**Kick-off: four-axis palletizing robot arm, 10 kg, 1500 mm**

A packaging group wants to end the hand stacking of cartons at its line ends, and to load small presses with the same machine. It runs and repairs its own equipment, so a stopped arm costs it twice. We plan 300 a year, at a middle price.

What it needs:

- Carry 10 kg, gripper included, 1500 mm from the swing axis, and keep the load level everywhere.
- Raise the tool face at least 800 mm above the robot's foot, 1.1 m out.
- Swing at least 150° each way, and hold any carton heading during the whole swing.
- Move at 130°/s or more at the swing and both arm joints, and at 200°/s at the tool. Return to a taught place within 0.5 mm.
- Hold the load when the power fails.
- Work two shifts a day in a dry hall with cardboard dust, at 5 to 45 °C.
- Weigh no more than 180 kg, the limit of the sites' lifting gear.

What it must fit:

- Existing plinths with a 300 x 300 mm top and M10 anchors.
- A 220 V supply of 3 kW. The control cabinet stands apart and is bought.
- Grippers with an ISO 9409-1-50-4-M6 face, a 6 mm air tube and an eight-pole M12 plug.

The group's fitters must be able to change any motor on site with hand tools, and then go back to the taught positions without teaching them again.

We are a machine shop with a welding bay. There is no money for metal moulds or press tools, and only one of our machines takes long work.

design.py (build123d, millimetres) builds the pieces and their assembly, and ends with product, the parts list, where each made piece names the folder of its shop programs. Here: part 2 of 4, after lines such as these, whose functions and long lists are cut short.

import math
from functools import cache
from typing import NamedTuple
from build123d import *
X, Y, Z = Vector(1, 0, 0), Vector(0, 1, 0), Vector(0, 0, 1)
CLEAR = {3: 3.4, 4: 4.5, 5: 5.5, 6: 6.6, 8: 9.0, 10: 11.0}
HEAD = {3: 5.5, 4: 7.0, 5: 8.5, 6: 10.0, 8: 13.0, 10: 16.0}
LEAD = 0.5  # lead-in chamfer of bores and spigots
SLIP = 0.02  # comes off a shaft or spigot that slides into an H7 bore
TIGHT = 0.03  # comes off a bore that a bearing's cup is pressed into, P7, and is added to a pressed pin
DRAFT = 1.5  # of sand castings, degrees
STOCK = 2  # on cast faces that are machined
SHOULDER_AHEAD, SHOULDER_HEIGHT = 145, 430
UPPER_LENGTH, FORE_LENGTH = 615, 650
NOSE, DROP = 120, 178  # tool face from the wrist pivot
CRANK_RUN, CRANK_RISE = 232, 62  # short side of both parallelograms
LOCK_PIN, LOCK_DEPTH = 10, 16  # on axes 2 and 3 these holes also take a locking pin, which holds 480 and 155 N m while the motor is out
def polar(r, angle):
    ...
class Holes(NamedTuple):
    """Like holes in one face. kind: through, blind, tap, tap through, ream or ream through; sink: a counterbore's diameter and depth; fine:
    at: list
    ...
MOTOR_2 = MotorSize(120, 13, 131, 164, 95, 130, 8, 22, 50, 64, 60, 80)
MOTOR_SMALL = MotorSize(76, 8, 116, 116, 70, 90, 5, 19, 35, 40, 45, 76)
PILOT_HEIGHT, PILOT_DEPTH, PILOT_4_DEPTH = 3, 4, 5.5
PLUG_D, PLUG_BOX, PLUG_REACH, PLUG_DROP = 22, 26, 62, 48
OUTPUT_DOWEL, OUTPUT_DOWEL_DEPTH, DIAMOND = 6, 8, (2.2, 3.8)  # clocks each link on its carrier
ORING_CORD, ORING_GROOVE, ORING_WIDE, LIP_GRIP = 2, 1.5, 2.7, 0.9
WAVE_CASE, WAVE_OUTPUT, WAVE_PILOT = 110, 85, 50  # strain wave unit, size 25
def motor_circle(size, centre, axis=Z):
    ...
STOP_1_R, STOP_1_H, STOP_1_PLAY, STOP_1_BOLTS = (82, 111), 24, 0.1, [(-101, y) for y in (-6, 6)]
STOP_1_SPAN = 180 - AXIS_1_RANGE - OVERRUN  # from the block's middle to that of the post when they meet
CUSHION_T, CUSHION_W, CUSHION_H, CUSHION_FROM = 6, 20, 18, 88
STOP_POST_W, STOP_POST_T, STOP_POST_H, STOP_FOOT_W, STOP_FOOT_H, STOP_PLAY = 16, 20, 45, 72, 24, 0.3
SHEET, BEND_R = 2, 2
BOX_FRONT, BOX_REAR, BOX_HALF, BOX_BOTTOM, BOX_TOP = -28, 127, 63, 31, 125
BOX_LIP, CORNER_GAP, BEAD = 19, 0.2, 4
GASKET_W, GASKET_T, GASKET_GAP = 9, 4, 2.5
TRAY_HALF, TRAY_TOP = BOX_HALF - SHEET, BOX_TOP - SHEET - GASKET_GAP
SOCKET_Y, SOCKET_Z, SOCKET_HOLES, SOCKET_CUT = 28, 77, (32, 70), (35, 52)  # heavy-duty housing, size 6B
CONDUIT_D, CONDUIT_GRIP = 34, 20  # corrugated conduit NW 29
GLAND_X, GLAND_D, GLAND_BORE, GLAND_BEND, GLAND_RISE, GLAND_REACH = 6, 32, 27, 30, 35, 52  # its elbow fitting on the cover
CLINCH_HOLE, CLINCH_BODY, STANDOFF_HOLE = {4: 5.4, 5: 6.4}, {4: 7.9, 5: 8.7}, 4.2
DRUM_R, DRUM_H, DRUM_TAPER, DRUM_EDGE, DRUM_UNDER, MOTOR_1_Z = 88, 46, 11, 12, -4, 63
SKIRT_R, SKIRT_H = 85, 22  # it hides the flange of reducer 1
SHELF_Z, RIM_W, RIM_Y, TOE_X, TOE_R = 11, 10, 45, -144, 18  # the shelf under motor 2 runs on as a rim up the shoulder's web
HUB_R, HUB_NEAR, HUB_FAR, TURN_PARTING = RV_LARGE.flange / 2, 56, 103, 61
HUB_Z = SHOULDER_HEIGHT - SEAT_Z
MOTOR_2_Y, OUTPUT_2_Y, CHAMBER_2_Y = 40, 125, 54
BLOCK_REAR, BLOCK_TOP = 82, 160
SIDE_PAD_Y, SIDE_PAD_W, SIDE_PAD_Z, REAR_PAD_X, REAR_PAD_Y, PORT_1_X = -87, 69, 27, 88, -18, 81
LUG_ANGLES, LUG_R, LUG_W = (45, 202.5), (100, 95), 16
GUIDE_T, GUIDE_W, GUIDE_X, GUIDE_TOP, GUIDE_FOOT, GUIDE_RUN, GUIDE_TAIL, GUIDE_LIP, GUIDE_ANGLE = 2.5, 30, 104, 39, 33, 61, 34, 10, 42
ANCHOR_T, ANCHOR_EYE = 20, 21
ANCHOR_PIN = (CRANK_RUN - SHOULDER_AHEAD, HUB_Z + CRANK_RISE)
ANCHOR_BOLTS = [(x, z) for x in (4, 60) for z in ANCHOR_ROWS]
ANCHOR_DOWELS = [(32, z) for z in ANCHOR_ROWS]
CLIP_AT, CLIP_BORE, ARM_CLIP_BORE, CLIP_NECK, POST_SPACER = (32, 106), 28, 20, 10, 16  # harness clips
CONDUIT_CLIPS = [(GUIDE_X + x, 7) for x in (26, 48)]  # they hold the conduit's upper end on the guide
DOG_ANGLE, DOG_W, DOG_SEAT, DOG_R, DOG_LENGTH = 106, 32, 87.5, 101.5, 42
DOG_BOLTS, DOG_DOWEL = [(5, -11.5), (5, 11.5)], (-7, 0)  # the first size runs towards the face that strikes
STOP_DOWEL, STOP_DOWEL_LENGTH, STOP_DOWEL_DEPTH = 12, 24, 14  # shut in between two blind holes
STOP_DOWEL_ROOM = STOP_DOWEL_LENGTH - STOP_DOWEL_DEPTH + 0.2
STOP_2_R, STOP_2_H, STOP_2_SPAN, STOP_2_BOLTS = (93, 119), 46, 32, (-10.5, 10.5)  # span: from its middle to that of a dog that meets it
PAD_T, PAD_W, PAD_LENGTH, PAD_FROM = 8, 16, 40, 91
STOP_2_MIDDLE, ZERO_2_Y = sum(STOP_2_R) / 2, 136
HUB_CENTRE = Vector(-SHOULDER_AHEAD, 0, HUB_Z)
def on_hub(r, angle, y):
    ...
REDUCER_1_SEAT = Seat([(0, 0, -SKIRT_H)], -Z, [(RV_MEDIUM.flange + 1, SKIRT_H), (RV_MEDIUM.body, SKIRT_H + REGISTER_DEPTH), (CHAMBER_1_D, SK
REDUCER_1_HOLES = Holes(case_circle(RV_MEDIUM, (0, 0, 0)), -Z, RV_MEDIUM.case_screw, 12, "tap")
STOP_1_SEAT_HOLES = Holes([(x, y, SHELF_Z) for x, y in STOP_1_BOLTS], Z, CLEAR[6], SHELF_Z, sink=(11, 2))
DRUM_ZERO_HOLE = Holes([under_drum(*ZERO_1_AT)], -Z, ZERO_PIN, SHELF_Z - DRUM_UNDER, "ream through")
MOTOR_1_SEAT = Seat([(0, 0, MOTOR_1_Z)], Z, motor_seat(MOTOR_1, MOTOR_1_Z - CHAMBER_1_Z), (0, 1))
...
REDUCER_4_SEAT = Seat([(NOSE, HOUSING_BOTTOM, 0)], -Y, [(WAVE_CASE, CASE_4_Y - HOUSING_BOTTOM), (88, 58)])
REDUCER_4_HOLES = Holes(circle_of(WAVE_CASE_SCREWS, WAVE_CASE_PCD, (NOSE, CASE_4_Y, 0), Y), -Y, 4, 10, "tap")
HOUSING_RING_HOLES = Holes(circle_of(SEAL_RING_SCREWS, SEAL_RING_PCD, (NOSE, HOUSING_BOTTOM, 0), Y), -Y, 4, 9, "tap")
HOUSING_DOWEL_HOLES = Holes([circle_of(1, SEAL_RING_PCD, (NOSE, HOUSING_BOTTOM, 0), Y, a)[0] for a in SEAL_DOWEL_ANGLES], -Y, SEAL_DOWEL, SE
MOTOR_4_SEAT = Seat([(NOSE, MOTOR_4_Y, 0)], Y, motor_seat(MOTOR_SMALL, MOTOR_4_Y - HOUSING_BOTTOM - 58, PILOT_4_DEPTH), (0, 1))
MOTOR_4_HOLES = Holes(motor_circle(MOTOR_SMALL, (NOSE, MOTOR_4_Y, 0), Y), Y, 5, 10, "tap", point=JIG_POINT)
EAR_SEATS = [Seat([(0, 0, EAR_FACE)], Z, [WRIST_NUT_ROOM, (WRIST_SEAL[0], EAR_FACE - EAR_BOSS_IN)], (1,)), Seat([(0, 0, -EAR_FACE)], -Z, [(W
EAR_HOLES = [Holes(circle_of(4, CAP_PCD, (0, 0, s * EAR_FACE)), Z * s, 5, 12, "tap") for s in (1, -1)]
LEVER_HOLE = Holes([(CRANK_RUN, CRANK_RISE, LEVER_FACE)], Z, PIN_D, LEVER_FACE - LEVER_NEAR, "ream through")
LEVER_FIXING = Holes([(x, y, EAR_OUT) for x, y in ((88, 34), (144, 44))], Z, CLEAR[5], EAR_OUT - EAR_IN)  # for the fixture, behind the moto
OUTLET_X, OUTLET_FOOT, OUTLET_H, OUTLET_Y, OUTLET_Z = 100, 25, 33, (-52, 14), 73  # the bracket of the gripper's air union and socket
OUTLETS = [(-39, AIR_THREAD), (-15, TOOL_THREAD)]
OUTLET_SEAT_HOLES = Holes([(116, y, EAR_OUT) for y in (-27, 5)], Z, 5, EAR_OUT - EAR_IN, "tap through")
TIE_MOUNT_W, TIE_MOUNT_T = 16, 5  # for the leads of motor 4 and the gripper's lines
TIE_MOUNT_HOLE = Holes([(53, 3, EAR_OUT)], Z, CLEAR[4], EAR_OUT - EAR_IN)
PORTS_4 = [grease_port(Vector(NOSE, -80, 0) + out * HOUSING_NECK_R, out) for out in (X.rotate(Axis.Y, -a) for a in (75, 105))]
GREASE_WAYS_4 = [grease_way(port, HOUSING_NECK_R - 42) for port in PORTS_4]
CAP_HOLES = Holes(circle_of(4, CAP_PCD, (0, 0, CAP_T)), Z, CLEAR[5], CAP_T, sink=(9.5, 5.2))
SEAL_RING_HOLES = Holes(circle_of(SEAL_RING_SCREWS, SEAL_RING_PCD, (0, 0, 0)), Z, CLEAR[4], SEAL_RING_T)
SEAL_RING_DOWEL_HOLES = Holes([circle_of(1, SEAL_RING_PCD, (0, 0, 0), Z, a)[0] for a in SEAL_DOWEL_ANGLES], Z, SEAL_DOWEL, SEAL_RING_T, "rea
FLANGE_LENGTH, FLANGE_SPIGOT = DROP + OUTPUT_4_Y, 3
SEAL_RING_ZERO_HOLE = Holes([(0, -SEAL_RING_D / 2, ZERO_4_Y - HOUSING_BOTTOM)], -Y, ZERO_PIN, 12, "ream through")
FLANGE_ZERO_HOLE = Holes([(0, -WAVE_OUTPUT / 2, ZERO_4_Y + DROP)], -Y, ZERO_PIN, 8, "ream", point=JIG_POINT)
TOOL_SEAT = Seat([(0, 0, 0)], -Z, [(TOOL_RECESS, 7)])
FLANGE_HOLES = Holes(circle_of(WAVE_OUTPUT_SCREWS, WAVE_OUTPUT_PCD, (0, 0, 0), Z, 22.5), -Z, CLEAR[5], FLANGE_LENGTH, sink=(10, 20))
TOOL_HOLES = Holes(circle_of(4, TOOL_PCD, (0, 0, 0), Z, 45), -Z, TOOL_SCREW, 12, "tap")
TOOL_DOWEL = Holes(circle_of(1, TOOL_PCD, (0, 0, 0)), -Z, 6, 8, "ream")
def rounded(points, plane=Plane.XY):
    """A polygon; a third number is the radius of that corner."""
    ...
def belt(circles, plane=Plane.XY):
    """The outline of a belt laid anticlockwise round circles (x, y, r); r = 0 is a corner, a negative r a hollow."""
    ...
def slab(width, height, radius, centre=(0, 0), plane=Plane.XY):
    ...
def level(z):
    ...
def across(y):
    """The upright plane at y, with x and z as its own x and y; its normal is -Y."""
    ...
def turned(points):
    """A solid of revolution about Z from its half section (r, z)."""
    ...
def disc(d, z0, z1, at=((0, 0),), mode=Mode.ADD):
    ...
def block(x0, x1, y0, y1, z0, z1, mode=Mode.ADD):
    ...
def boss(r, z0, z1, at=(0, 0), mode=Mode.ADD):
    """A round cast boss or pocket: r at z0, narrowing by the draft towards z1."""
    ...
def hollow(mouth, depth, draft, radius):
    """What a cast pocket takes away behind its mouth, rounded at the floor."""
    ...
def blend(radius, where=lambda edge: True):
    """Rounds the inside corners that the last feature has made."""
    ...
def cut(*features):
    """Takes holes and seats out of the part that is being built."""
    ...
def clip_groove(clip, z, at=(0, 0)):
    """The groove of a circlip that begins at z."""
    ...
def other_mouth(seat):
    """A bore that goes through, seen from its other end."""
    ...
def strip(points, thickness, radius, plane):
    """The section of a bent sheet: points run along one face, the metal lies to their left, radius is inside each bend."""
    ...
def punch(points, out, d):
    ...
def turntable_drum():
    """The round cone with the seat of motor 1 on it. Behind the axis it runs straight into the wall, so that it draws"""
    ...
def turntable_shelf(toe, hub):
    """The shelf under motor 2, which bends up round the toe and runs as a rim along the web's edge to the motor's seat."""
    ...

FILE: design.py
@cache
def turntable_casting():
    """Drum, shelf and shoulder wall as they leave the sand, drawn along Y; a core forms the skirt."""
    toe, hub = (TOE_X, DRUM_UNDER + TOE_R, TOE_R), (-SHOULDER_AHEAD, HUB_Z, HUB_R + 0.5)
    with BuildPart() as wall:
        extrude(belt([toe, (-65, DRUM_UNDER, 0), hub], across(TURN_PARTING)), TURN_PARTING - HUB_NEAR, taper=DRAFT)
        fillet(wall.edges().group_by(Axis.Y)[0].filter_by(lambda e: e.center().Z > 50), 4)
        extrude(slab(MOTOR_2.frame + 8, MOTOR_2.frame + 8, 20, (-SHOULDER_AHEAD, HUB_Z), across(HUB_NEAR + 2)), HUB_NEAR + 2 - MOTOR_2_Y + STOCK, taper=8)
        blend(3)
        rear = [toe, (BLOCK_REAR, DRUM_UNDER, 0), (BLOCK_REAR - 16, BLOCK_TOP - 12, 12)]
        extrude(-belt([*rear, (-46, BLOCK_TOP + 12, -12), hub], across(TURN_PARTING)), CASE_2_Y + STOCK - TURN_PARTING, taper=DRAFT)
        beside_flange = belt([*rear, (TOE_X - TOE_R, BLOCK_TOP, 0)], across(TURN_PARTING)) - belt([(*hub[:2], HUB_R - 2), (-SHOULDER_AHEAD, 3 * HUB_Z, 0)], across(TURN_PARTING))
        extrude(-beside_flange.face(), HUB_FAR + STOCK - TURN_PARTING, taper=DRAFT)
    with BuildPart() as casting:
        add(turntable_drum())
        add(turntable_shelf(toe, hub))
        blend(4, lambda e: e.center().Z > SHELF_Z - 4 and e.center().Y < TURN_PARTING - 1)
        add(wall.part)
        boss(SKIRT_R + 0.5, 0, -SKIRT_H - STOCK)
        extrude(slab(22, 33, 4, (REAR_PAD_X - 7.5, 23), across(TURN_PARTING)), TURN_PARTING - REAR_PAD_Y, taper=1)
        x, y, z = PORTS_1[0].at[0]
        extrude(slab(24, LUG_W, 3, (x - 12, z), across(y)), LUG_W / 2, taper=1)
        extrude(-slab(24, LUG_W, 3, (x - 12, z), across(y)), LUG_W, taper=-1)
        for r, angle in zip(LUG_R, LUG_ANGLES):
            lug = Plane(on_hub(r - 8, angle, TURN_PARTING), x_dir=on_hub(1, angle, 0) - HUB_CENTRE, z_dir=Y)
            extrude(slab(16, LUG_W, 2, plane=lug), 18, taper=DRAFT)
            extrude(-slab(16, LUG_W, 2, plane=lug), 2, taper=DRAFT)
    return casting.part


def stop_block_outline(inner, outer, play=0.0, radius=()):
    """A wedge about axis 1, whose flanks lie parallel to the post when they meet it."""
    half = lambda r: r * math.tan(math.radians(STOP_1_SPAN)) - (STOP_POST_W / 2 + CUSHION_T - play) / math.cos(math.radians(STOP_1_SPAN))
    return [(-r, side * half(r), *radius) for r, side in ((inner, 1), (outer, 1), (outer, -1), (inner, -1))]


STOP_1_GROOVE = (77, 146)  # from inside the skirt to past the shelf's edge


def make_turntable():
    with BuildPart() as turntable:
        add(turntable_casting())
        block(-200, 200, -200, 200, -40, -SKIRT_H, Mode.SUBTRACT)
        block(-300, 200, HUB_FAR, 200, -20, 300, Mode.SUBTRACT)
        extrude(motor_1_clearing(), 10, mode=Mode.SUBTRACT)
        block(-300, -70, 0, MOTOR_2_Y, 55, 300, Mode.SUBTRACT)
        block(REAR_PAD_X, 120, -60, 80, -20, 60, Mode.SUBTRACT)
        extrude(rounded(stop_block_outline(*STOP_1_GROOVE, STOP_1_PLAY)), -SKIRT_H, mode=Mode.SUBTRACT)
        cut(REDUCER_1_SEAT, REDUCER_1_HOLES, STOP_1_SEAT_HOLES, DRUM_ZERO_HOLE, MOTOR_1_SEAT, MOTOR_1_HOLES)
        cut(REDUCER_2_SEAT, REDUCER_2_HOLES, MOTOR_2_SEAT, MOTOR_2_HOLES, STOP_2_SEAT_HOLES, STOP_2_SEAT_DOWEL)
        cut(ANCHOR_SEAT_HOLES, ANCHOR_SEAT_DOWELS, SIDE_PAD_HOLES, GUIDE_SEAT_HOLES, LEAD_CLIP_HOLE, WALL_FIXING, DRUM_FIXING)
        cut(*PORTS_1, *PORTS_2, *GREASE_WAYS_1, *GREASE_WAYS_2)
    return turntable.part


def motor_1_clearing():
    """What is milled off above the seat of motor 1, up to the shoulder wall."""
    return slab(132, 130, 10, (9, -7.5), level(MOTOR_1_Z))


STOP_1_HOLES = Holes([(x, y, 0) for x, y in STOP_1_BOLTS], Z, 6, 14, "tap")


def make_stop_block():
    with BuildPart() as stop:
        extrude(rounded(stop_block_outline(*STOP_1_R, radius=[1])), -STOP_1_H)
        cut(STOP_1_HOLES)
    return stop.part


def make_stop_cushion():
    with BuildPart() as cushion:
        extrude(slab(CUSHION_W, CUSHION_T, 0), CUSHION_H)
    return cushion.part


def stop_pin_profile(d, length):
    r = (d + TIGHT) / 2
    return [(0, length), (r - 1, length), (r, length - 1), (r, 1), (r - 1, 0), (0, 0)]


def make_elbow_stop_pin():
    return turned(stop_pin_profile(STOP_3_PIN, STOP_3_DEPTH + BUFFER_3_LENGTH))


def bush(bore, d, length):
    with BuildPart() as part:
        disc(d, 0, length)
        disc(bore, 0, length, mode=Mode.SUBTRACT)
    return part.part


BUFFER_STRETCH = 0.5  # a buffer grips its pin by this


def make_elbow_buffer():
    return bush(STOP_3_PIN - BUFFER_STRETCH, BUFFER_3_D, BUFFER_3_LENGTH)


def make_lift_buffer():
    return bush(SPACER_D - BUFFER_STRETCH, LIFT_BUFFER_D, LIFT_BUFFER_LENGTH)


STOP_2_HOLES = Holes([(*polar(STOP_2_MIDDLE, a), STOP_2_H) for a in STOP_2_BOLTS], Z, CLEAR[10], STOP_2_H, sink=(18, 14))
STOP_2_DOWEL = Holes([(STOP_2_MIDDLE, 0, 0)], -Z, STOP_DOWEL, STOP_DOWEL_ROOM, "ream")
STOP_2_ZERO_HOLE = Holes([(STOP_2_R[1], 0, ZERO_2_Y - HUB_FAR)], X, LOCK_PIN, STOP_2_R[1] - STOP_2_R[0] + 1, "ream through")


def shoulder_stop_outline():
    """A sector about axis 2, whose flanks lie parallel to the dogs that meet them."""
    apex = Vector((DOG_W / 2 + PAD_T) / math.sin(math.radians(STOP_2_SPAN)), 0)
    with BuildSketch() as outline:
        Polygon(apex, *[apex + polar(STOP_2_R[1], side * STOP_2_SPAN) for side in (-1, 1)], align=None)
        Circle(STOP_2_R[1], mode=Mode.INTERSECT)
        Circle(STOP_2_R[0], mode=Mode.SUBTRACT)
        fillet(outline.vertices().filter_by(lambda v: abs(v.Y) > 1), 1)
    return outline.sketch.face()


def make_shoulder_stop():
    with BuildPart() as stop:
        extrude(shoulder_stop_outline(), STOP_2_H, dir=Z)
        cut(STOP_2_HOLES, STOP_2_DOWEL, STOP_2_ZERO_HOLE)
    return stop.part


def make_stop_pad():
    with BuildPart() as pad:
        extrude(slab(PAD_W, PAD_T, 0), PAD_LENGTH)
    return pad.part


DOG_HOLES = Holes([(*at, DOG_R - DOG_SEAT) for at in DOG_BOLTS], Z, CLEAR[8], DOG_R - DOG_SEAT, sink=(14, 8))
DOG_DOWEL_HOLE = Holes([(*DOG_DOWEL, 0)], -Z, STOP_DOWEL, STOP_DOWEL_ROOM, "ream")


def make_stop_dog():
    with BuildPart() as dog:
        extrude(slab(DOG_W, DOG_LENGTH, 2), DOG_R - DOG_SEAT)
        chamfer(dog.edges().group_by(Axis.Z)[-1], 1)
        cut(DOG_HOLES, DOG_DOWEL_HOLE)
    return dog.part


ANCHOR_PLATE_HOLES = [Holes([(x, z, 0) for x, z in ANCHOR_BOLTS], -Z, CLEAR[8], ANCHOR_T),
                      Holes([(x, z, 0) for x, z in ANCHOR_DOWELS], -Z, 6, ANCHOR_T, "ream through"),
                      Holes([(*ANCHOR_PIN, 0)], -Z, PIN_D, ANCHOR_T, "ream through"),
                      Holes([(*CLIP_AT, 0)], -Z, 5, 10, "tap")]


def anchor_outline():
    low_front, high_front, low_rear, _ = ANCHOR_BOLTS
    return belt([(*low_front, 15), (*low_rear, 15), (*ANCHOR_PIN, ANCHOR_EYE), (*high_front, 15)])


def make_rod_anchor():
    with BuildPart() as anchor:
        extrude(anchor_outline(), ANCHOR_T)
        cut(*ANCHOR_PLATE_HOLES)
    return anchor.part


def make_cable_guide():
    (run, fall), (down, back) = polar(GUIDE_TAIL, GUIDE_ANGLE), polar(GUIDE_LIP, GUIDE_ANGLE)
    with BuildPart() as guide:
        tail = (GUIDE_X + GUIDE_RUN + run, GUIDE_TOP - fall)
        section = [(tail[0] - back, tail[1] - down), tail, (GUIDE_X + GUIDE_RUN, GUIDE_TOP), (GUIDE_X, GUIDE_TOP), (GUIDE_X, GUIDE_TOP - GUIDE_FOOT)]
        extrude(strip(section, GUIDE_T, GUIDE_T, Plane.XZ), GUIDE_W / 2, both=True)
        cut(Holes([(GUIDE_X, y, z) for _, y, z in GUIDE_SEAT_HOLES.at], -X, CLEAR[5], GUIDE_T))
        cut(Holes([(x, y, GUIDE_TOP) for x, y in CONDUIT_CLIPS], Z, CLINCH_HOLE[5], GUIDE_T))
    return guide.part


# ================================================================ upper arm
def upper_near(x):
    """Height of the upper arm's near face along its crank."""
    half, fall = (CRANK_TO - CRANK_FROM) / 2, (RING_NEAR - HEAD_NEAR) / 2
    radius, t = (half**2 + fall**2) / (2 * fall), min(max(x - CRANK_FROM, 0), 2 * half)
    sag = lambda u: radius - math.sqrt(radius**2 - u**2)
    return RING_NEAR + 1 - (sag(t) if t < half else 2 * fall - sag(2 * half - t))


def upper_middle(x):
    """The plane that touches the middle of the beam at x."""
    along = Vector(2, 0, upper_near(x + 1) - upper_near(x - 1)).normalized()
    return Plane((x, 0, upper_near(x) + UPPER_T / 2), x_dir=along, z_dir=along.cross(Y))


def upper_fixing_holes():
    """Drain holes in the far wall, behind the three openings; the fixture's screws use them."""
    return Holes([(x, y, upper_near(x) + UPPER_T + 2) for x in UPPER_HOLES for y in (-11, 11)], Z, CLEAR[6], UPPER_WALL + 6)


def upper_half_width(x):
    return (UPPER_WIDE + (UPPER_NARROW - UPPER_WIDE) * x / UPPER_LENGTH) / 2


def upper_beam(plan, wall, edge):
    """The cranked beam inside a plan, with its draft to both sides of the middle and rounded edges."""
    stations = (-120, CRANK_FROM, (CRANK_FROM + CRANK_TO) / 2, CRANK_TO, UPPER_LENGTH + 100)
    with BuildSketch(Plane.XZ) as side:
        with BuildLine():
            ends = []
            for lift in (wall, UPPER_T - wall):
                p = [(x, upper_near(x) + lift) for x in stations]
                Line(p[0], p[1])
                TangentArc(p[1], p[2], tangent=(1, 0))
                TangentArc(p[3], p[2], tangent=(-1, 0))
                Line(p[3], p[4])
                ends.append(p)
            Line(ends[0][0], ends[1][0])
            Line(ends[0][4], ends[1][4])
        make_face()
    with BuildPart() as beam:
        for face in (side.sketch.face(), -side.sketch.face()):
            extrude(face, RING_R, taper=1.1)
        extrude(plan, 200, mode=Mode.INTERSECT)
        flanks = beam.faces().filter_by(lambda f: abs(f.normal_at().Z) < 0.01)
        fillet([e for f in flanks for e in f.edges() if abs(e.tangent_at().Z) < 0.9], edge)
    return beam.part


@cache
def upper_arm_body():
    """The outside as cast, drawn along Y."""
    with BuildSketch() as plan:
        Polygon(*[(x, s * upper_half_width(x)) for x, s in ((0, -1), (UPPER_LENGTH, -1), (UPPER_LENGTH, 1), (0, 1))], align=None)
        Circle(RING_R - 2)
        with Locations((UPPER_LENGTH, 0)):
            Circle(HEAD_R - 2)
        fillet(plan.vertices().filter_by(lambda v: abs(v.Y) > 1), 30)
    with BuildPart() as body:
        add(upper_beam(plan.sketch, 0, 4))
        for x, r, near, far in ((0, RING_R, RING_NEAR, RING_FAR), (UPPER_LENGTH, HEAD_R, HEAD_NEAR, HEAD_FAR)):
            disc(2 * r, near - 0.01, far + 0.01, [(x, 0)])
        extrude(slab(26, 66, 12.5, (UPPER_PAD, 0), level(UPPER_PAD_Z + 7)), -7)
        disc(BUFFER_3_D + 8, HEAD_NEAR, HEAD_NEAR + 6, [(UPPER_LENGTH - STOP_3_R + 3, 0)])
    return body.part


def oblong(length, width, plane):
    return belt([(s * (length - width) / 2, 0, width / 2) for s in (-1, 1)], plane)


def cable_slots():
    """The ways into and out of the upper arm: size, the plane of the skin, depth and draft."""
    middle = upper_middle(UPPER_CABLE_OUT)
    flank = Plane(middle.origin - Y * upper_half_width(UPPER_CABLE_OUT), x_dir=middle.x_dir, z_dir=-Y)
    return [(CABLE_SLOT_IN, upper_middle(UPPER_CABLE_IN).offset(UPPER_T / 2), UPPER_T / 2, 0), (CABLE_SLOT_OUT, flank, 2 * UPPER_WALL, DRAFT)]


def upper_openings(beyond):
    """The cored holes of the upper arm, running on so far past its skin."""
    with BuildPart() as holes:
        for x in UPPER_HOLES:
            disc(UPPER_HOLE_D, upper_near(x) - beyond, upper_near(x) + UPPER_T / 2, [(x, 0)])
        for size, plane, wall, draft in cable_slots():
            extrude(oblong(*size, plane.offset(-wall)), wall + beyond, taper=draft)
    return holes.part


def upper_mouths():
    """What flares the two slots, so that the cables bear on no edge."""
    with BuildPart() as mouths:
        for (length, width), plane, _, _ in cable_slots():
            loft([oblong(length + 2 * more, width + 2 * more, plane.offset(z)) for more, z in ((-1, -6), (4, 2))], ruled=True)
    return mouths.part


@cache
def upper_arm_room():
    plan = rounded([(x, s * (upper_half_width(x) - UPPER_WALL), 16) for x, s in ((122, -1), (509, -1), (509, 1), (122, 1))])
    return upper_beam(plan, UPPER_WALL, 4)


def make_upper_arm():
    with BuildPart() as arm:
        add(upper_arm_body())
        add([upper_arm_room(), upper_openings(10), upper_mouths()], mode=Mode.SUBTRACT)
        with Locations(*DOG_PLANES):
            Box(60, 60, 10, align=(Align.CENTER, Align.CENTER, Align.MIN), mode=Mode.SUBTRACT)
        cut(RING_SEAT, RING_HOLES, RING_DOWEL, RING_ZERO_HOLE, HEAD_SEAT, HEAD_POCKET_SEAT, HEAD_HOLES, HEAD_DOWEL, HEAD_ZERO_HOLE, HEAD_SHAFT_HOLES)
        cut(UPPER_PAD_HOLES, UPPER_CLIP_HOLE, STOP_3_HOLE, *DOG_SEAT_HOLES, *DOG_SEAT_DOWELS, upper_fixing_holes())
    return arm.part


# ================================================================ forearm
def fore_outline(inset, plane=Plane.XY):
    return belt([(0, 0, FORE_ROOT - inset), (FORE_LENGTH, 0, FORE_TIP - inset)], plane)


def fore_panel(inset, root, tip, radius):
    """The forearm's outline, set in, between circles round its two axes."""
    with BuildSketch() as panel:
        add(fore_outline(inset))
        Circle(root, mode=Mode.SUBTRACT)
        with Locations((FORE_LENGTH, 0)):
            Circle(tip, mode=Mode.SUBTRACT)
        fillet(panel.vertices(), radius)
    face = panel.sketch.face()
    return face if face.normal_at().Z > 0 else -face


def horn_outline():
    return slab(HORN_W, HORN_T, 4, HORN_AT)


@cache
def forearm_body():
    """The outside as cast, drawn along Z."""
    recess = fore_panel(FORE_RIM, FORE_RING_R + 1, FORE_TIP + 8, 4)
    with BuildPart() as body:
        for face in (fore_outline(0), -fore_outline(0)):
            extrude(face, FORE_HALF - 0.5, taper=DRAFT)
        fillet(body.edges().group_by(Axis.Z)[0] + body.edges().group_by(Axis.Z)[-1], 3)
        for side in (1, -1):
            add(hollow(Pos(0, 0, side * FORE_HALF) * (-recess if side > 0 else recess), FORE_HALF - FORE_WEB, 10, 2.5), mode=Mode.SUBTRACT)
            pads = [slab(21, 42, 10, (x, 0), level(side * (FORE_WEB - 1))) for x in (FORE_PADS[1:] if side > 0 else FORE_PADS)]
            extrude([pad if side > 0 else -pad for pad in pads], FORE_PAD_Z - FORE_WEB + 1, taper=10)
            blend(2.5)
            boss(FORE_TIP - 4, side * (FORE_HALF - 2), side * (FORE_HALF + STOCK), (FORE_LENGTH, 0))
        extrude(horn_outline(), HORN_TOP, taper=DRAFT)
        blend(4)
        add(turned([(0, 0), (FORE_HUB_R + 0.5, 0), (FORE_HUB_R - 0.5, FORE_HUB_NEAR, 3), (0, FORE_HUB_NEAR)]))
        boss(FORE_RING_R + 0.5, 0, FORE_RING_FAR + STOCK)
        for angle in FORE_LUG_ANGLES:
            extrude(Rot(0, 0, angle) * slab(32, FORE_LUG_W, 3, (FORE_LUG_R - 16, 0)), FORE_RING_FAR + STOCK, taper=DRAFT)
    return body.part


@cache
def forearm_room():
    plan = fore_panel(FORE_WALL + 0.5, FORE_RING_R + 8, FORE_TIP + 6, 6)
    with BuildPart() as room:
        for face in (plan, -plan):
            extrude(face, FORE_WEB - FORE_WALL, taper=DRAFT)
        for face in (horn_outline(), -horn_outline()):  # the horn is rooted in both webs
            extrude(face, FORE_WEB, taper=-DRAFT, mode=Mode.SUBTRACT)
        fillet(room.edges().group_by(Axis.Z)[0] + room.edges().group_by(Axis.Z)[-1], 3)
    return room.part


def forearm_openings(height):
    """The cored holes through both webs, to that height."""
    with BuildPart() as holes:
        for x, d in FORE_HOLES:
            for side in (1, -1):
                boss(d / 2, 0, side * height, (x, 0))
    return holes.part


def forearm_mouths():
    """What rounds the edges of these holes, where the cables pass."""
    inner = FORE_WEB - FORE_WALL
    with BuildPart() as mouths:
        for x, d in FORE_HOLES:
            r, rim = d / 2, d / 2 + MOUTH_R + 1
            lip = turned([(r, inner, MOUTH_R), (rim, inner), (rim, FORE_WEB), (r, FORE_WEB, MOUTH_R)])
            with Locations((x, 0, 0), (x, 0, -inner - FORE_WEB)):
                add(turned([(0, inner), (rim, inner), (rim, FORE_WEB), (0, FORE_WEB)]) - lip)
    return mouths.part


def make_forearm():
    with BuildPart() as arm:
        add(forearm_body())
        add([forearm_room(), forearm_openings(FORE_HALF), forearm_mouths()], mode=Mode.SUBTRACT)
        block(-100, 100, -100, 100, FORE_RING_FAR, 60, Mode.SUBTRACT)
        for side in (1, -1):
            disc(2 * FORE_TIP, side * FORE_HALF, side * 40, [(FORE_LENGTH, 0)], Mode.SUBTRACT)
        cut(REDUCER_3_SEAT, REDUCER_3_HOLES, MOTOR_3_SEAT, MOTOR_3_HOLES, LUG_ZERO_HOLE, TIP_SEAT, other_mouth(TIP_SEAT))
        clip_groove(WRIST_CLIP, -WRIST_CLIP.thick / 2, (FORE_LENGTH, 0))
        cut(*FORE_PAD_HOLES, FORE_TIE_HOLES, FORE_CLIP_HOLE, *PORTS_3, *GREASE_WAYS_3)
    return arm.part


# ================================================================ triangle and rods
@cache
def triangle_casting():
    middle, half = level(TRI_MID), (TRI_FAR - TRI_NEAR) / 2 - 0.5
    outline = belt([(0, 0, TRI_HUB_R - 1), (CRANK_RUN, CRANK_RISE, TRI_EYE - 0.5), (-CRANK_RUN, CRANK_RISE, TRI_EYE - 0.5)], middle)
    window = belt([(53, 12, 8), (158, 47, 10), (53, 49, 8)], middle)
    upper_pocket = belt([(14, 68, 8), (198, 68, 8)], middle)
    lower_pocket = belt([(50, -7.5, 5), (196, 37.5, 5)], middle)
    with BuildPart() as casting:
        for face in (outline, -outline):
            extrude(face, half, taper=DRAFT)
        fillet(casting.edges().group_by(Axis.Z)[0] + casting.edges().group_by(Axis.Z)[-1], 2)
        for hand in (lambda f: f, lambda f: f.mirror(Plane.YZ)):
            for sketch, floor in ((window, 0), (upper_pocket, TRI_WEB / 2), (lower_pocket, TRI_WEB / 2)):
                face = hand(sketch)
                face = face if face.normal_at().Z > 0 else -face
                for mouth in (Pos(0, 0, half) * -face, Pos(0, 0, -half) * face):
                    add(hollow(mouth, half - floor, 4, 2.5 if floor else 0), mode=Mode.SUBTRACT)
        for at, r, near, far in (((0, 0), TRI_HUB_R, TRI_NEAR, TRI_HUB_FAR), ((CRANK_RUN, CRANK_RISE), TRI_EYE + 0.5, FRONT_BOSS, PIN_FAR),
                                 ((-CRANK_RUN, CRANK_RISE), TRI_EYE + 0.5, REAR_BOSS, PIN_FAR)):
            with BuildPart():
                boss(r, TRI_MID, near - STOCK, at)
                boss(r, TRI_MID, far + STOCK, at)
            blend(2, lambda e: abs(e.center().Z - TRI_MID) > half - 1.5)
    return casting.part


def make_triangle():
    with BuildPart() as triangle:
        add(triangle_casting())
        for at, near, far in (((0, 0), TRI_NEAR, TRI_HUB_FAR), ((CRANK_RUN, CRANK_RISE), FRONT_BOSS, PIN_FAR), ((-CRANK_RUN, CRANK_RISE), REAR_BOSS, PIN_FAR)):
            disc(76, near - 5, near, [at], Mode.SUBTRACT)
            disc(76, far, far + 5, [at], Mode.SUBTRACT)
        cut(TRI_SEAT, other_mouth(TRI_SEAT), *TRI_PIN_HOLES, TRI_FIXING)
        clip_groove(TRI_CLIP, TRI_CLIP_AT)
    return triangle.part

def shaft_profile():
    flange, seat, seal, spigot = HEAD_FAR + SHAFT_FLANGE_T, TRI_BEARING[0] / 2, TRI_SEAL[0] / 2, (HEAD_POCKET - SLIP) / 2
    return [(0, SHAFT_END), (seat - 1, SHAFT_END), (seat, SHAFT_END - 1), (seat, TRI_BEARINGS_AT[0]), (seal - LEAD, TRI_BEARINGS_AT[0]), (seal, TRI_BEARINGS_AT[0] - LEAD),
            (seal, flange), (SHAFT_FLANGE / 2 - LEAD, flange), (SHAFT_FLANGE / 2, flange - LEAD), (SHAFT_FLANGE / 2, HEAD_FAR), (spigot, HEAD_FAR),
            (spigot, HEAD_FAR - 4 + LEAD), (spigot - LEAD, HEAD_FAR - 4), (0, HEAD_FAR - 4)]


def make_triangle_shaft():
    with BuildPart() as shaft:
        add(turned(shaft_profile()))
        cut(SHAFT_HOLES)
    return shaft.part


def make_triangle_cup_ring():
    return bush(TRI_CUP_RING_BORE, TRI_BEARING[1] - CUP_RING_PLAY, CUP_RING_T)


def rod_outline(z):
    with BuildSketch(level(z)) as outline:
        with Locations((FORE_LENGTH / 2, 0)):
            Rectangle(FORE_LENGTH, ROD_W)
        with Locations((0, 0), (FORE_LENGTH, 0)):
            Circle(ROD_EYE)
        fillet(outline.vertices().filter_by(lambda v: abs(v.Y) > 1), 20)
    return outline.sketch.face()


def rod_recess(z):
    width, _, start = ROD_RECESS
    return slab(FORE_LENGTH - 2 * start, width, 5.5, (FORE_LENGTH / 2, 0), level(z))


def make_front_rod():
    with BuildPart() as rod:
        extrude(rod_outline(ROD_NEAR), ROD_T, dir=Z)
        extrude(rod_recess(ROD_NEAR), ROD_RECESS[1], mode=Mode.SUBTRACT)
        extrude(rod_recess(ROD_NEAR + ROD_T), -ROD_RECESS[1], mode=Mode.SUBTRACT)
        cut(ROD_SEAT)
        disc(CIRCLIP.groove, ROD_NEAR + ROD_BEARING_AT - CIRCLIP.groove_width, ROD_NEAR + ROD_BEARING_AT, [(0, 0), (FORE_LENGTH, 0)], Mode.SUBTRACT)
    return rod.part


TUBE_LENGTH, TUBE_WALL, TUBE_THREAD = UPPER_LENGTH - 2 * TUBE_FROM, 4, 26
# The two pitches differ: a turn of the tube changes the rod's length by 0.5, which levels the tool face
TUBE_ENDS = [Holes([(0, 0, 0)], -Z, 16, TUBE_THREAD, "tap"), Holes([(0, 0, TUBE_LENGTH)], Z, 16, TUBE_THREAD, "tap", fine=1.5)]


def make_rear_rod():
    with BuildPart() as tube:
        disc(TUBE_D, 0, TUBE_LENGTH)
        disc(TUBE_D - 2 * TUBE_WALL, 0, TUBE_LENGTH, mode=Mode.SUBTRACT)
        cut(*TUBE_ENDS)
    return tube.part


LONG_GRIP, SHORT_GRIP, WRIST_GRIP = PIN_FAR - FRONT_NUT, PIN_FAR - REAR_NUT, FRONT_BOSS - LEVER_NEAR


def pin_profile(grip, head_d):
    """From the threaded end (M17 x 1) to the head, whose underside is z = 0."""
    r, head, end = (PIN_D - SLIP) / 2, head_d / 2, grip + PIN_THREAD
    return [(0, end), (r - 0.8, end), (r, end - 0.8), (r, 0), (head, 0), (head, 0.8 - PIN_HEAD_T), (head - 0.8, -PIN_HEAD_T), (0, -PIN_HEAD_T)]


def rod_pin(grip, head_d=PIN_HEAD):
    with BuildPart() as pin:
        add(turned(pin_profile(grip, head_d)))
        end = grip + PIN_THREAD
        block(-PIN_D, PIN_D, -PIN_SLOT / 2, PIN_SLOT / 2, end - PIN_SLOT_DEPTH, end, Mode.SUBTRACT)
    return pin.part


def make_long_pin():
    return rod_pin(LONG_GRIP)


def make_short_pin():
    return rod_pin(SHORT_GRIP)


def make_lever_pin():
    return rod_pin(WRIST_GRIP, LEVER_PIN_HEAD)


SPACER_BORE, ANCHOR_SPACER_D, ANCHOR_SPACER_T = PIN_D + 0.2, 40, HUB_FAR - REAR_BOSS


def make_pin_spacer():
    return bush(SPACER_BORE, SPACER_D, SPACER_T)


def make_buffer_spacer():
    return bush(SPACER_BORE, SPACER_D, BUFFER_SPACER_T)


def make_anchor_spacer():
    return bush(SPACER_BORE, ANCHOR_SPACER_D, ANCHOR_SPACER_T)


# ================================================================ wrist
HOUSING_AXIS = Plane((NOSE, 0, 0), x_dir=X, z_dir=Y)


@cache
def wrist_casting():
    """Housing, fork and lever as cast, drawn along Z; a core forms all between the ears."""
    heel, bottom = (56, HOUSING_STEP + 2, 0), HOUSING_BOTTOM - STOCK
    near = belt([heel, (NOSE + 28, heel[1], 0), (NOSE + 32, HOUSING_TOP + 5, 0), (0, 0, EAR_R - 1)], level(-EAR_IN))
    far = belt([heel, (NOSE + 28, heel[1], 0), (NOSE + 33, HOUSING_TOP - 2, 0), (CRANK_RUN, CRANK_RISE, 18), (0, 0, EAR_R - 1)], level(EAR_IN))
    window = [(NOSE + 8, HOUSING_TOP + 1, 3), (52, -8, 6), (36, -30, 6), (68, HOUSING_TOP + 1, 6)]
    lever_window = [(202, 29, 4), (130, 23, 6), (130, -48, 6)]
    with BuildPart() as casting:
        for ear in (-near, far):
            extrude(ear, EAR_OUT - EAR_IN, taper=DRAFT)
        for side, outline in ((-1, window), (1, window), (1, lever_window)):
            face = rounded(outline, level(side * EAR_OUT))
            extrude(-face if side > 0 else face, EAR_OUT - EAR_IN, taper=3, mode=Mode.SUBTRACT)
        rims = casting.faces().filter_by(Plane.XY).filter_by(lambda f: abs(f.center().Z) > EAR_OUT - 1)
        fillet([e for f in rims for e in f.outer_wire().edges()], 2)
        with Locations(HOUSING_AXIS):
            add(turned([(0, bottom), (HOUSING_R, bottom), (HOUSING_R, HOUSING_STEP - 1, 5), (HOUSING_NECK_R, HOUSING_STEP + 4, 5), (HOUSING_NECK_R, HOUSING_TOP - 0.6, 3),
                        (EAR_IN, HOUSING_TOP), (0, HOUSING_TOP)]))
        extrude(slab(*MOTOR_4_PAD, 6, plane=HOUSING_AXIS.offset(HOUSING_TOP - 1)), MOTOR_4_Y + STOCK - HOUSING_TOP + 1)
        bridge = rounded([(heel[0] + 3, heel[1] + 0.3), (NOSE, heel[1] + 0.3), (NOSE, HOUSING_TOP - 0.3), (68, HOUSING_TOP - 0.3)])
        for face in (bridge, -bridge):
            extrude(face, EAR_IN + 1, taper=DRAFT)
        foot = rounded([(NOSE + 59, 2), (NOSE + 51, -2), (NOSE + 30, -EAR_IN), (NOSE + 35, 2.5 - EAR_OUT)], HOUSING_AXIS.offset(HOUSING_TOP - 4).shift_origin((0, HOUSING_TOP - 4, 0)))
        crown = rounded([(CRANK_RUN - 2, 3 - EAR_IN), (CRANK_RUN - 9, 3 - EAR_IN), (CRANK_RUN - 12, -EAR_IN - 3), (CRANK_RUN - 5, 2 - EAR_OUT)], HOUSING_AXIS.offset(34).shift_origin((0, 34, 0)))
        loft([foot, crown], ruled=True)
        for side in (1, -1):
            boss(EAR_R, side * EAR_IN, side * (EAR_FACE + STOCK))
            boss(EAR_R, side * EAR_IN, side * EAR_BOSS_IN)
        for z in (LEVER_FACE + STOCK, LEVER_NEAR - STOCK):
            boss(21, EAR_IN, z, (CRANK_RUN, CRANK_RISE))
    return casting.part


def make_wrist_body():
    with BuildPart() as wrist:
        add(wrist_casting())
        block(0, 250, HOUSING_BOTTOM - 10, HOUSING_BOTTOM, -80, 80, Mode.SUBTRACT)
        extrude(slab(MOTOR_4_PAD[0] + 0.4, MOTOR_4_PAD[1] + 0.4, 5, plane=HOUSING_AXIS.offset(MOTOR_4_Y)), STOCK + 1, mode=Mode.SUBTRACT)
        for side in (1, -1):
            disc(2 * EAR_R + 4, side * EAR_FACE, side * 60, mode=Mode.SUBTRACT)
        for z, side in ((LEVER_FACE, 1), (LEVER_NEAR, -1)):
            disc(44, z, z + 2 * side * STOCK, [(CRANK_RUN, CRANK_RISE)], Mode.SUBTRACT)
        cut(REDUCER_4_SEAT, REDUCER_4_HOLES, HOUSING_RING_HOLES, HOUSING_DOWEL_HOLES, MOTOR_4_SEAT, MOTOR_4_HOLES)
        cut(*EAR_SEATS, *EAR_HOLES, LEVER_HOLE, *PORTS_4, *GREASE_WAYS_4, LEVER_FIXING, OUTLET_SEAT_HOLES, TIE_MOUNT_HOLE)
    return wrist.part


def wrist_shaft_profile():
    """From the threaded end (M20 x 1) to the cap, whose underside is z = 0."""
    seat, body = (WRIST_BEARING[0] - SLIP) / 2, (WRIST_SEAL[0] - SLIP) / 2
    shoulder, end = WRIST_CONE - EAR_FACE, -WRIST_SHAFT_END - EAR_FACE
    return [(0, end), (seat - 1, end), (seat, end + 1), (seat, shoulder), (body - 0.8, shoulder), (body, shoulder + 0.8), (body, 0),
            (CAP_D / 2, 0), (CAP_D / 2, CAP_T - 0.8), (CAP_D / 2 - 0.8, CAP_T), (0, CAP_T)]


def make_wrist_shaft():
    with BuildPart() as shaft:
        add(turned(wrist_shaft_profile()))
        cut(CAP_HOLES)
    return shaft.part


def wrist_sleeve_profile():
    bore, r = WRIST_BEARING[0] / 2, (WRIST_SEAL[0] - SLIP) / 2
    return [(bore, LEAD), (bore + LEAD, 0), (r - 0.8, 0), (r, 0.8), (r, WRIST_SLEEVE), (bore, WRIST_SLEEVE)]


def make_wrist_sleeve():
    return turned(wrist_sleeve_profile())


def make_wrist_cup_ring():
    return bush(WRIST_CUP_RING_BORE, WRIST_BEARING[1] - CUP_RING_PLAY, CUP_RING_T)


def wrist_cap_profile():
    spigot = WRIST_NUT_ROOM[0] / 2 - 0.15
    return [(0, -CAP_SPIGOT), (spigot - LEAD, -CAP_SPIGOT), (spigot, LEAD - CAP_SPIGOT), (spigot, 0), *wrist_shaft_profile()[-4:]]


def make_wrist_cap():
    with BuildPart() as cap:
        add(turned(wrist_cap_profile()))
        cut(CAP_HOLES)
    return cap.part


def make_outlet_bracket():
    with BuildPart() as bracket:
        section = [(OUTLET_X, EAR_OUT + OUTLET_H), (OUTLET_X, EAR_OUT), (OUTLET_X + OUTLET_FOOT, EAR_OUT)]
        extrude(strip(section, SHEET, BEND_R, across(OUTLET_Y[1])), OUTLET_Y[1] - OUTLET_Y[0])
        punch(OUTLET_SEAT_HOLES.at, -Z, CLEAR[5])
        for y, d in OUTLETS:
            punch([(OUTLET_X, y, OUTLET_Z)], -X, d + 0.4)
    return bracket.part


SEAL_RING_BORE, SEAL_RING_SPIGOT, SEAL_RING_PLAY, SEAL_RING_LENGTH = 94, 2.5, 0.15, HOUSING_BOTTOM - SEAL_RING_BOTTOM


def seal_ring_profile():
    """z = 0 is the face on the housing; the ring hangs below it. Its lip seal runs on the circular spline, so that the tool flange and its screws stay dry."""
    spigot, seal, low, floor = (WAVE_CASE - SEAL_RING_PLAY) / 2, OUTPUT_SEAL[1] / 2, -SEAL_RING_LENGTH, SEAL_RING_SPIGOT - OUTPUT_SEAL[2]
    return [(spigot - LEAD, SEAL_RING_SPIGOT), (spigot, SEAL_RING_SPIGOT - LEAD), (spigot, 0), (HOUSING_R, 0),
            (HOUSING_R, -SEAL_RING_T), (SEAL_RING_D / 2, -SEAL_RING_T), (SEAL_RING_D / 2, low + LEAD), (SEAL_RING_D / 2 - LEAD, low),
            (SEAL_RING_BORE / 2, low), (SEAL_RING_BORE / 2, floor), (seal, floor), (seal, SEAL_RING_SPIGOT - LEAD), (seal + LEAD, SEAL_RING_SPIGOT)]


def make_seal_ring():
    with BuildPart() as ring:
        add(turned(seal_ring_profile()))
        with BuildSketch():
            Circle(SEAL_RING_GROOVE / 2 + ORING_WIDE)
            Circle(SEAL_RING_GROOVE / 2, mode=Mode.SUBTRACT)
        extrude(amount=-ORING_GROOVE, mode=Mode.SUBTRACT)
        cut(SEAL_RING_HOLES, SEAL_RING_DOWEL_HOLES, SEAL_RING_ZERO_HOLE)
    return ring.part


def flange_profile():
    """z = 0 is the tool face."""
    hub, spigot, top = WAVE_OUTPUT / 2, (WAVE_PILOT - SLIP) / 2, FLANGE_LENGTH + FLANGE_SPIGOT
    return [(0, 0), (FLANGE_D / 2 - 1.5, 0), (FLANGE_D / 2, 1.5), (FLANGE_D / 2, FLANGE_T), (hub, FLANGE_T), (hub, FLANGE_LENGTH - 1), (hub - 1, FLANGE_LENGTH),
            (spigot, FLANGE_LENGTH), (spigot, top - LEAD), (spigot - LEAD, top), (0, top)]


def make_tool_flange():
    with BuildPart() as flange:
        add(turned(flange_profile()))
        cut(TOOL_SEAT, FLANGE_HOLES, TOOL_HOLES, TOOL_DOWEL, FLANGE_ZERO_HOLE)
    return flange.part


# ================================================================ bought: standard parts
def socket_drive(width, top, depth):
    with BuildSketch(level(top)) as hexagon:
        RegularPolygon(width / 2, 6, major_radius=False)
    extrude(hexagon.sketch, -depth, mode=Mode.SUBTRACT)


KEY = {3: 2.5, 4: 3, 5: 4, 6: 5, 8: 6, 10: 8}


@cache
def cap_screw(d, length):
    """ISO 4762."""
    r, head, tip = d / 2, HEAD[d] / 2, min(0.12 * d, 0.6)
    with BuildPart() as screw:
        add(turned([(0, -length), (r - tip, -length), (r, tip - length), (r, 0), (head, 0), (head, 0.9 * d), (head - 0.1 * d, d), (0, d)]))
        socket_drive(KEY[d], d, 0.55 * d)
    return screw.part


@cache
def button_screw(length):
    """ISO 7380, M4."""
    with BuildPart() as screw:
        add(turned([(0, -length), (1.55, -length), (2, 0.45 - length), (2, 0), (3.8, 0), (3.8, 0.3), (3.4, 0.9), (1.6, 2.2), (0, 2.2)]))
        socket_drive(2.5, 2.2, 1.3)
    return screw.part


def grease_plug():
    """DIN 906, M8 x 1; its taper is left out."""
    with BuildPart() as plug:
        add(turned([(0, -8), (3.4, -8), (4, -7.4), (4, 0), (0, 0)]))
        socket_drive(4, 0, 3)
    return plug.part


@cache
def ring(inner, outer, length, start=0):
    with BuildPart() as part:
        disc(outer, start, start + length)
        disc(inner, start, start + length, mode=Mode.SUBTRACT)
    return part.part


def dowel(d, length):
    return turned([(0, 0), (d / 2 - 0.6, 0), (d / 2, 0.6), (d / 2, length - 0.6), (d / 2 - 0.6, length), (0, length)])


def diamond_pin():
    """Its round half lies below z = 0. The other is relieved along X, towards the register, so that it only clocks."""
    x, y = DIAMOND
    with BuildPart() as pin:
        extrude(rounded([(x, 0), (0, y), (-x, 0), (0, -y)]), OUTPUT_DOWEL_DEPTH)
        disc(OUTPUT_DOWEL - SLIP, 0, OUTPUT_DOWEL_DEPTH, mode=Mode.INTERSECT)
        disc(OUTPUT_DOWEL, -OUTPUT_DOWEL_DEPTH, 0)
        with Locations((0, 0, -OUTPUT_DOWEL_DEPTH)):
            add(dowel(OUTPUT_DOWEL, 2 * OUTPUT_DOWEL_DEPTH), mode=Mode.INTERSECT)
    return pin.part


def hex_nut(bore, flats, height):
    with BuildPart() as nut:
        with BuildSketch():
            RegularPolygon(flats / 2, 6, major_radius=False)
        extrude(amount=height)
        rim, fall = 0.6 * flats, 0.2 * height
        add(turned([(bore / 2, 0), (flats / 2 - 0.5, 0), (rim, fall), (rim, height - fall), (flats / 2 - 0.5, height), (bore / 2, height)]), mode=Mode.INTERSECT)
    return nut.part


def lock_nut(bore, face, outer, height):
    """A slotted shaft nut with a nylon ring; it bears with z = 0."""
    with BuildPart() as nut:
        add(turned([(bore / 2, 0), (face / 2, 0), (outer / 2, 1.2), (outer / 2, height), (bore / 2, height)]))
        with PolarLocations(outer / 2, 4, 45):
            Box(4, 4, 3 * height, mode=Mode.SUBTRACT)
    return nut.part


def clinch_nut(d):
    return turned([(d / 2, -0.9), (CLINCH_HOLE[d] / 2, -0.9), (CLINCH_HOLE[d] / 2, 0), (CLINCH_BODY[d] / 2, 0), (CLINCH_BODY[d] / 2, 2), (d / 2, 2)])


@cache
def lip_seal(inner, outer, width, grip=0.0):
    """Closed towards z = 0, with its lip towards the grease; grip: how far the shaft spreads the lip."""
    r, rim = inner / 2, outer / 2
    return turned([(r + 0.8, 0), (rim, 0), (rim, width), (rim - 1.2, width), (rim - 1.2, 1.5), (r + 2.2, 1.5), (r + 2.2, width - 1), (r - grip, width - 1), (r - grip, width - 2.5),
                   (r + 0.8, width - 3.5)])


def end_cap(outer, width):
    return turned([(0, 0), (outer / 2, 0), (outer / 2, width), (outer / 2 - 1.5, width), (outer / 2 - 1.5, 1.5), (0, 1.5)])


def o_ring(bore):
    with BuildPart() as part:
        Torus((bore + ORING_CORD) / 2, ORING_CORD / 2)
    return part.part


def circlip(size):
    with BuildPart() as clip:
        add(ring(size.bore - 4.5, size.groove, size.thick))
        block(0, size.groove, -4, 4, 0, 2, Mode.SUBTRACT)
    return clip.part


def taper_cone(bore, outer, width):
    """The inner ring with its rollers; the wide end is at z = 0."""
    return turned([(bore / 2, 0), (bore / 2 + 8, 0), (bore / 2 + 5, width), (bore / 2, width)])


def taper_cup(bore, outer, width):
    return turned([(bore / 2 + 8.03, 0), (outer / 2, 0), (outer / 2, width), (bore / 2 + 5.03, width)])


def rod_end_housing():
    """Its shank, M16, points along X."""
    with BuildPart() as housing:
        extrude(belt([(0, 0, ROD_END_D / 2), (34, -7, 0), (34, 7, 0)]), 5.5, both=True)
        with Locations(Plane.YZ):
            add(turned([(0, 20), (5.5, 20), (8, 30), (8, ROD_END_LENGTH - 1), (7, ROD_END_LENGTH), (0, ROD_END_LENGTH)]))
        Sphere(12.53, mode=Mode.SUBTRACT)
    return housing.part


def rod_end_ball():
    with BuildPart() as ball:
        Sphere(12.5)
        add(ring(PIN_D, 30, BALL_W, -BALL_W / 2), mode=Mode.INTERSECT)
    return ball.part


def heavy_socket():
    """A bulkhead housing with the hole pattern of size 6B, its insert and two locking levers; long along X, the wall at z = 0."""
    hook = [(9, 11, 3), (22, 10), (39.5, 20), (42, 27), (22, 38, 8), (8, 39), (8, 33), (13, 33.5), (17, 29, 3), (13, 24), (9, 22, 2)]
    with BuildPart() as socket:
        extrude(slab(80, 43, 4), 4)
        extrude(slab(60, 43, 4), 20)
        extrude(slab(56, 39, 4), 24)
        extrude(slab(44, 27, 2), -18)
        extrude(slab(48, 32, 2, plane=level(24)), -8, mode=Mode.SUBTRACT)
        with Locations((0, 0, 16)), GridLocations(6.5, 6.5, 6, 4):
            Cylinder(1.25, 14)
        for end in (1, -1):
            for y in (23.5, -21.5):
                extrude(rounded([(end * p[0], *p[1:]) for p in hook], across(y)), 2)
            block(end * 39.5, end * 41.5, -22, 22, 21, 27)
            block(end * 40, end * 51, -13, 13, 25, 27)
        disc(CLEAR[4], 0, 4, [(a * SOCKET_HOLES[1] / 2, b * SOCKET_HOLES[0] / 2) for a in (1, -1) for b in (1, -1)], Mode.SUBTRACT)
    return socket.part


def gland():
    """The elbow at the conduit's lower end: its thread points along -Z, and its socket along X."""
    collar, bore, socket = GLAND_RISE - GLAND_BEND, GLAND_BORE / 2, CONDUIT_D / 2 + 0.25
    with BuildPart() as part:
        add([hex_nut(GLAND_BORE, 41, collar), ring(GLAND_BORE, GLAND_D, 12, -12)])
        with BuildSketch(level(collar)):
            Circle(GLAND_D / 2 + 1)
            Circle(bore, mode=Mode.SUBTRACT)
        revolve(axis=Axis((GLAND_BEND, 0, collar), Y), revolution_arc=90)
        with Locations(Plane((GLAND_BEND, 0, GLAND_RISE), z_dir=X)):
            mouth = GLAND_REACH - GLAND_BEND
            add(turned([(bore, 0), (20, 0, 2), (20, mouth, 2), (socket, mouth), (socket, mouth - CONDUIT_GRIP), (bore, mouth - CONDUIT_GRIP)]))
    return part.part


def bulkhead(thread, length, bore):
    """An air union or a round socket: its collar bears on z = 0, and its thread passes the wall."""
    with BuildPart() as part:
        add(hex_nut(bore, thread + 3, 4))
        add(turned([(bore / 2, -length), (thread / 2, -length), (thread / 2, 2), (thread / 2 - 1, 2), (thread / 2 - 1, 13, 1), (bore / 2, 13)]))
    return part.part


def corner_bead():
    """Sealant up an inside corner of the tray, with a blob over the relief at its foot."""
    blob = BEAD + SHEET
    with BuildPart() as bead:
        extrude(rounded([(0, 0, BEND_R), (blob, 0), (blob, blob), (0, blob)], Plane.YZ), blob)
        extrude(rounded([(0, 0, BEND_R), (blob, 0), (blob, blob), (0, blob)], across(blob)), blob, mode=Mode.INTERSECT)
        extrude(rounded([(0, 0), (BEAD, 0), (0, BEAD)], level(blob)), TRAY_TOP - BOX_BOTTOM - SHEET - blob)
    return bead.part


def box_gasket():
    length, width, middle = BOX_REAR - BOX_FRONT, 2 * TRAY_HALF - 1, ((BOX_FRONT + BOX_REAR) / 2, 0)
    with BuildPart() as gasket:
        extrude(slab(length, width, 0, middle), GASKET_T)
        extrude(slab(length - 2 * GASKET_W, width - 2 * GASKET_W, 0, middle), GASKET_T, mode=Mode.SUBTRACT)
    return gasket.part


def tie_mount():
    with BuildPart() as mount:
        extrude(slab(TIE_MOUNT_W, TIE_MOUNT_W, 2), TIE_MOUNT_T)
        for side in (1, -1):
            block(side * 4, side * 6.5, -TIE_MOUNT_W, TIE_MOUNT_W, 1.5, TIE_MOUNT_T - 1.5, Mode.SUBTRACT)
        disc(4, 0, TIE_MOUNT_T, mode=Mode.SUBTRACT)
    return mount.part


def clip_eye(bore):
    return Vector(0, CLIP_NECK + bore / 2, bore / 2 + 2)


def harness_clip(bore):
    """A lined P-clip: its screw at the origin, its eye along X."""
    with BuildPart() as clip:
        with Locations(Plane(clip_eye(bore), z_dir=X)):
            add(ring(bore, bore + 4, 12, -6))
        block(-6, 6, -6, clip_eye(bore).Y, 0, 1.5)
        disc(CLEAR[5], 0, 2, mode=Mode.SUBTRACT)
    return clip.part


# ================================================================ bought: servo motors, z = 0 at the mounting face, shaft towards -Z, plugs towards +X
def motor_rooms(size):
    """Where the stator, brake, rear bearing and encoder begin, and the bore of the frame."""
    stator = MOTOR_BEARING[size.shaft][2] + 5
    brake = stator + size.stack + 6
    return stator, brake, brake + 18, brake + 29, size.frame - 12


MOTOR_BEARING = {22: (25, 52, 15), 19: (20, 42, 12)}
REAR_BEARING = (15, 32, 9)
POWER_SOCKET, ENCODER_SOCKET, ENCODER_SOCKET_AT, ENCODER_PLUG = (22, 10), (16, 8), 13, 26  # threaded receptacles of the large motors
FLAT_PLUGS = [(0, MOTOR_SMALL.plug_at + 6, 18), (8, MOTOR_SMALL.body - 11, 14)]  # power and encoder of a small motor: y, z, length
FLAT_PLUG_W, FLAT_PLUG_T, PLUG_NOSE, PLUG_SCREWS = 26, 11, (10, 8, 3), (-9, 9)
FLAT_PLUG_HOLES = Holes([(MOTOR_SMALL.frame / 2, y + side, z) for y, z, _ in FLAT_PLUGS for side in PLUG_SCREWS], X, 3, 4.6, "tap")


def screw_heads(d, plane, places):
    """The heads of screws that belong to a bought unit."""
    with Locations(plane), Locations(*places):
        add(cap_screw(d, 1))


def motor_case(size, box_angle=None):
    half, hole = size.frame / 2, size.pcd / 2 / math.sqrt(2)
    stator, brake, bearing, encoder, bore = motor_rooms(size)
    large, gap = size.frame > 100, HEAD[size.screw] / 2 + 1.5
    corners = [(a * (hole - gap + 15), b * (hole - gap + 15)) for a in (1, -1) for b in (1, -1)]
    with BuildPart() as case:
        extrude(slab(size.frame, size.frame, 0), size.body)
        chamfer(case.edges().group_by(Axis.Z)[-1], 2)
        disc(size.pcd + 2 * gap + (6 if large else 2), 0, size.body, mode=Mode.INTERSECT)
        extrude([slab(30, 30, gap, c, level(size.flange)) for c in corners], size.length, mode=Mode.SUBTRACT)
        disc(size.pilot - SLIP, -PILOT_HEIGHT, 0)
        if large:
            with Locations((0, 0, (size.flange + size.body) / 2)):
                for turn in (0, 90):
                    with Locations(Rot(0, 0, turn)), Locations(*[(s * half, t * y, 0) for s in (1, -1) for t in (1, -1) for y in (16, 22, 28)]):
                        Box(3, 2, size.body - size.flange - 8, mode=Mode.SUBTRACT)
            cover = size.body + 0.52 * (size.length - size.body)
            add(turned([(0, size.body), (48, size.body), (47, cover, 3), (0.34 * size.frame, cover), (0.34 * size.frame, size.length, 1.5), (0, size.length)]))
            with Locations((0, 0, size.length)), PolarLocations(0.34 * size.frame, 36):
                Box(2, 2, 2 * (size.length - cover - 2), mode=Mode.SUBTRACT)
            extrude(slab(44, 50, 5, (0, size.plug_at), Plane.YZ.offset(half - 2)), PLUG_BOX + 2, taper=10)
            for x, z, (d, length) in ((half + PLUG_BOX, size.plug_at, POWER_SOCKET), (half, size.body - ENCODER_SOCKET_AT, ENCODER_SOCKET)):
                with Locations(Plane((x, 0, z), z_dir=X)):
                    disc(d, 0, length)
            with Locations(Rot(0, 0, box_angle)):
                block(half - 2, half + 16, -14, 14, size.body - 32, size.body + 8)
                block(40, half, -14, 14, size.body - 2, size.body + 8)
                screw_heads(3, level(size.body + 8), [(half + 11, y) for y in (-9, 9)])
            screw_heads(3, Plane.YZ.offset(half + PLUG_BOX), [(a * 13, size.plug_at + b * 16) for a in (1, -1) for b in (1, -1)])
            lugs = [polar(47, a) for a in range(45, 360, 90)]
            disc(10, size.body, cover - 6, lugs)
            disc(8, cover - 6, cover, lugs, Mode.SUBTRACT)
            screw_heads(4, level(cover - 6), lugs)
            screw_heads(4, level(size.body), [tuple(Vector(half - 7, 32).rotate(Axis.Z, a))[:2] for a in range(0, 360, 90)])
            disc(5, size.length - 1, size.length, mode=Mode.SUBTRACT)
        else:
            for z in (size.body - 22, size.body - 46):
                extrude(slab(size.frame + 2, size.frame + 2, 0, plane=level(z)) - slab(size.frame - 1.2, size.frame - 1.2, 0, plane=level(z)), 0.8, mode=Mode.SUBTRACT)
            for y, z, _ in FLAT_PLUGS:
                extrude(slab(*PLUG_NOSE[:2], 0, (y, z), Plane.YZ.offset(half)), -PLUG_NOSE[2], mode=Mode.SUBTRACT)
            cut(FLAT_PLUG_HOLES)
        _, outer, width = MOTOR_BEARING[size.shaft]
        disc(size.shaft + 0.5, -PILOT_HEIGHT, 1, mode=Mode.SUBTRACT)
        disc(outer, 1, 1 + width, mode=Mode.SUBTRACT)
        disc(bore, 1 + width, bearing, mode=Mode.SUBTRACT)
        disc(REAR_BEARING[1], bearing, encoder - 2, mode=Mode.SUBTRACT)
        disc(50, encoder - 2, encoder + 14, mode=Mode.SUBTRACT)
        disc(CLEAR[size.screw], 0, size.flange, [(p.X, p.Y) for p in motor_circle(size, (0, 0, 0))], Mode.SUBTRACT)
    return case.part


def motor_stator(size):
    stator, _, _, _, bore = motor_rooms(size)
    with BuildPart() as part:
        add(ring(size.rotor + 1.2, bore, size.stack, stator))
        add(ring(size.rotor + 6, bore - 8, size.stack + 7, stator - 3))
    return part.part


KEY_SIZE, KEY_LENGTH, KEY_FROM, KEY_DEPTH = 6, 22, 9, 3.5  # DIN 6885


def motor_rotor(size):
    stator, brake, bearing, encoder, _ = motor_rooms(size)
    r, journal, rear = size.shaft / 2, MOTOR_BEARING[size.shaft][0] / 2, REAR_BEARING[0] / 2
    with BuildPart() as rotor:
        add(turned([(0, -size.shaft_length), (r - LEAD, -size.shaft_length), (r, LEAD - size.shaft_length), (r, 1.2), (journal, 1.2), (journal, stator), (size.rotor / 2, stator),
                    (size.rotor / 2, stator + size.stack), (rear + 2, stator + size.stack), (rear + 2, bearing), (rear, bearing), (rear, encoder - 2), (4, encoder - 2), (4, encoder + 6), (0, encoder + 6)]))
        block(r - KEY_DEPTH, r, -KEY_SIZE / 2, KEY_SIZE / 2, -KEY_FROM - KEY_LENGTH, -KEY_FROM, Mode.SUBTRACT)
        disc(6, -size.shaft_length, 17 - size.shaft_length, mode=Mode.SUBTRACT)
    return rotor.part


def shaft_key():
    with BuildPart() as key:
        block(0, KEY_SIZE, -KEY_SIZE / 2, KEY_SIZE / 2, -KEY_FROM - KEY_LENGTH, -KEY_FROM)
    return key.part
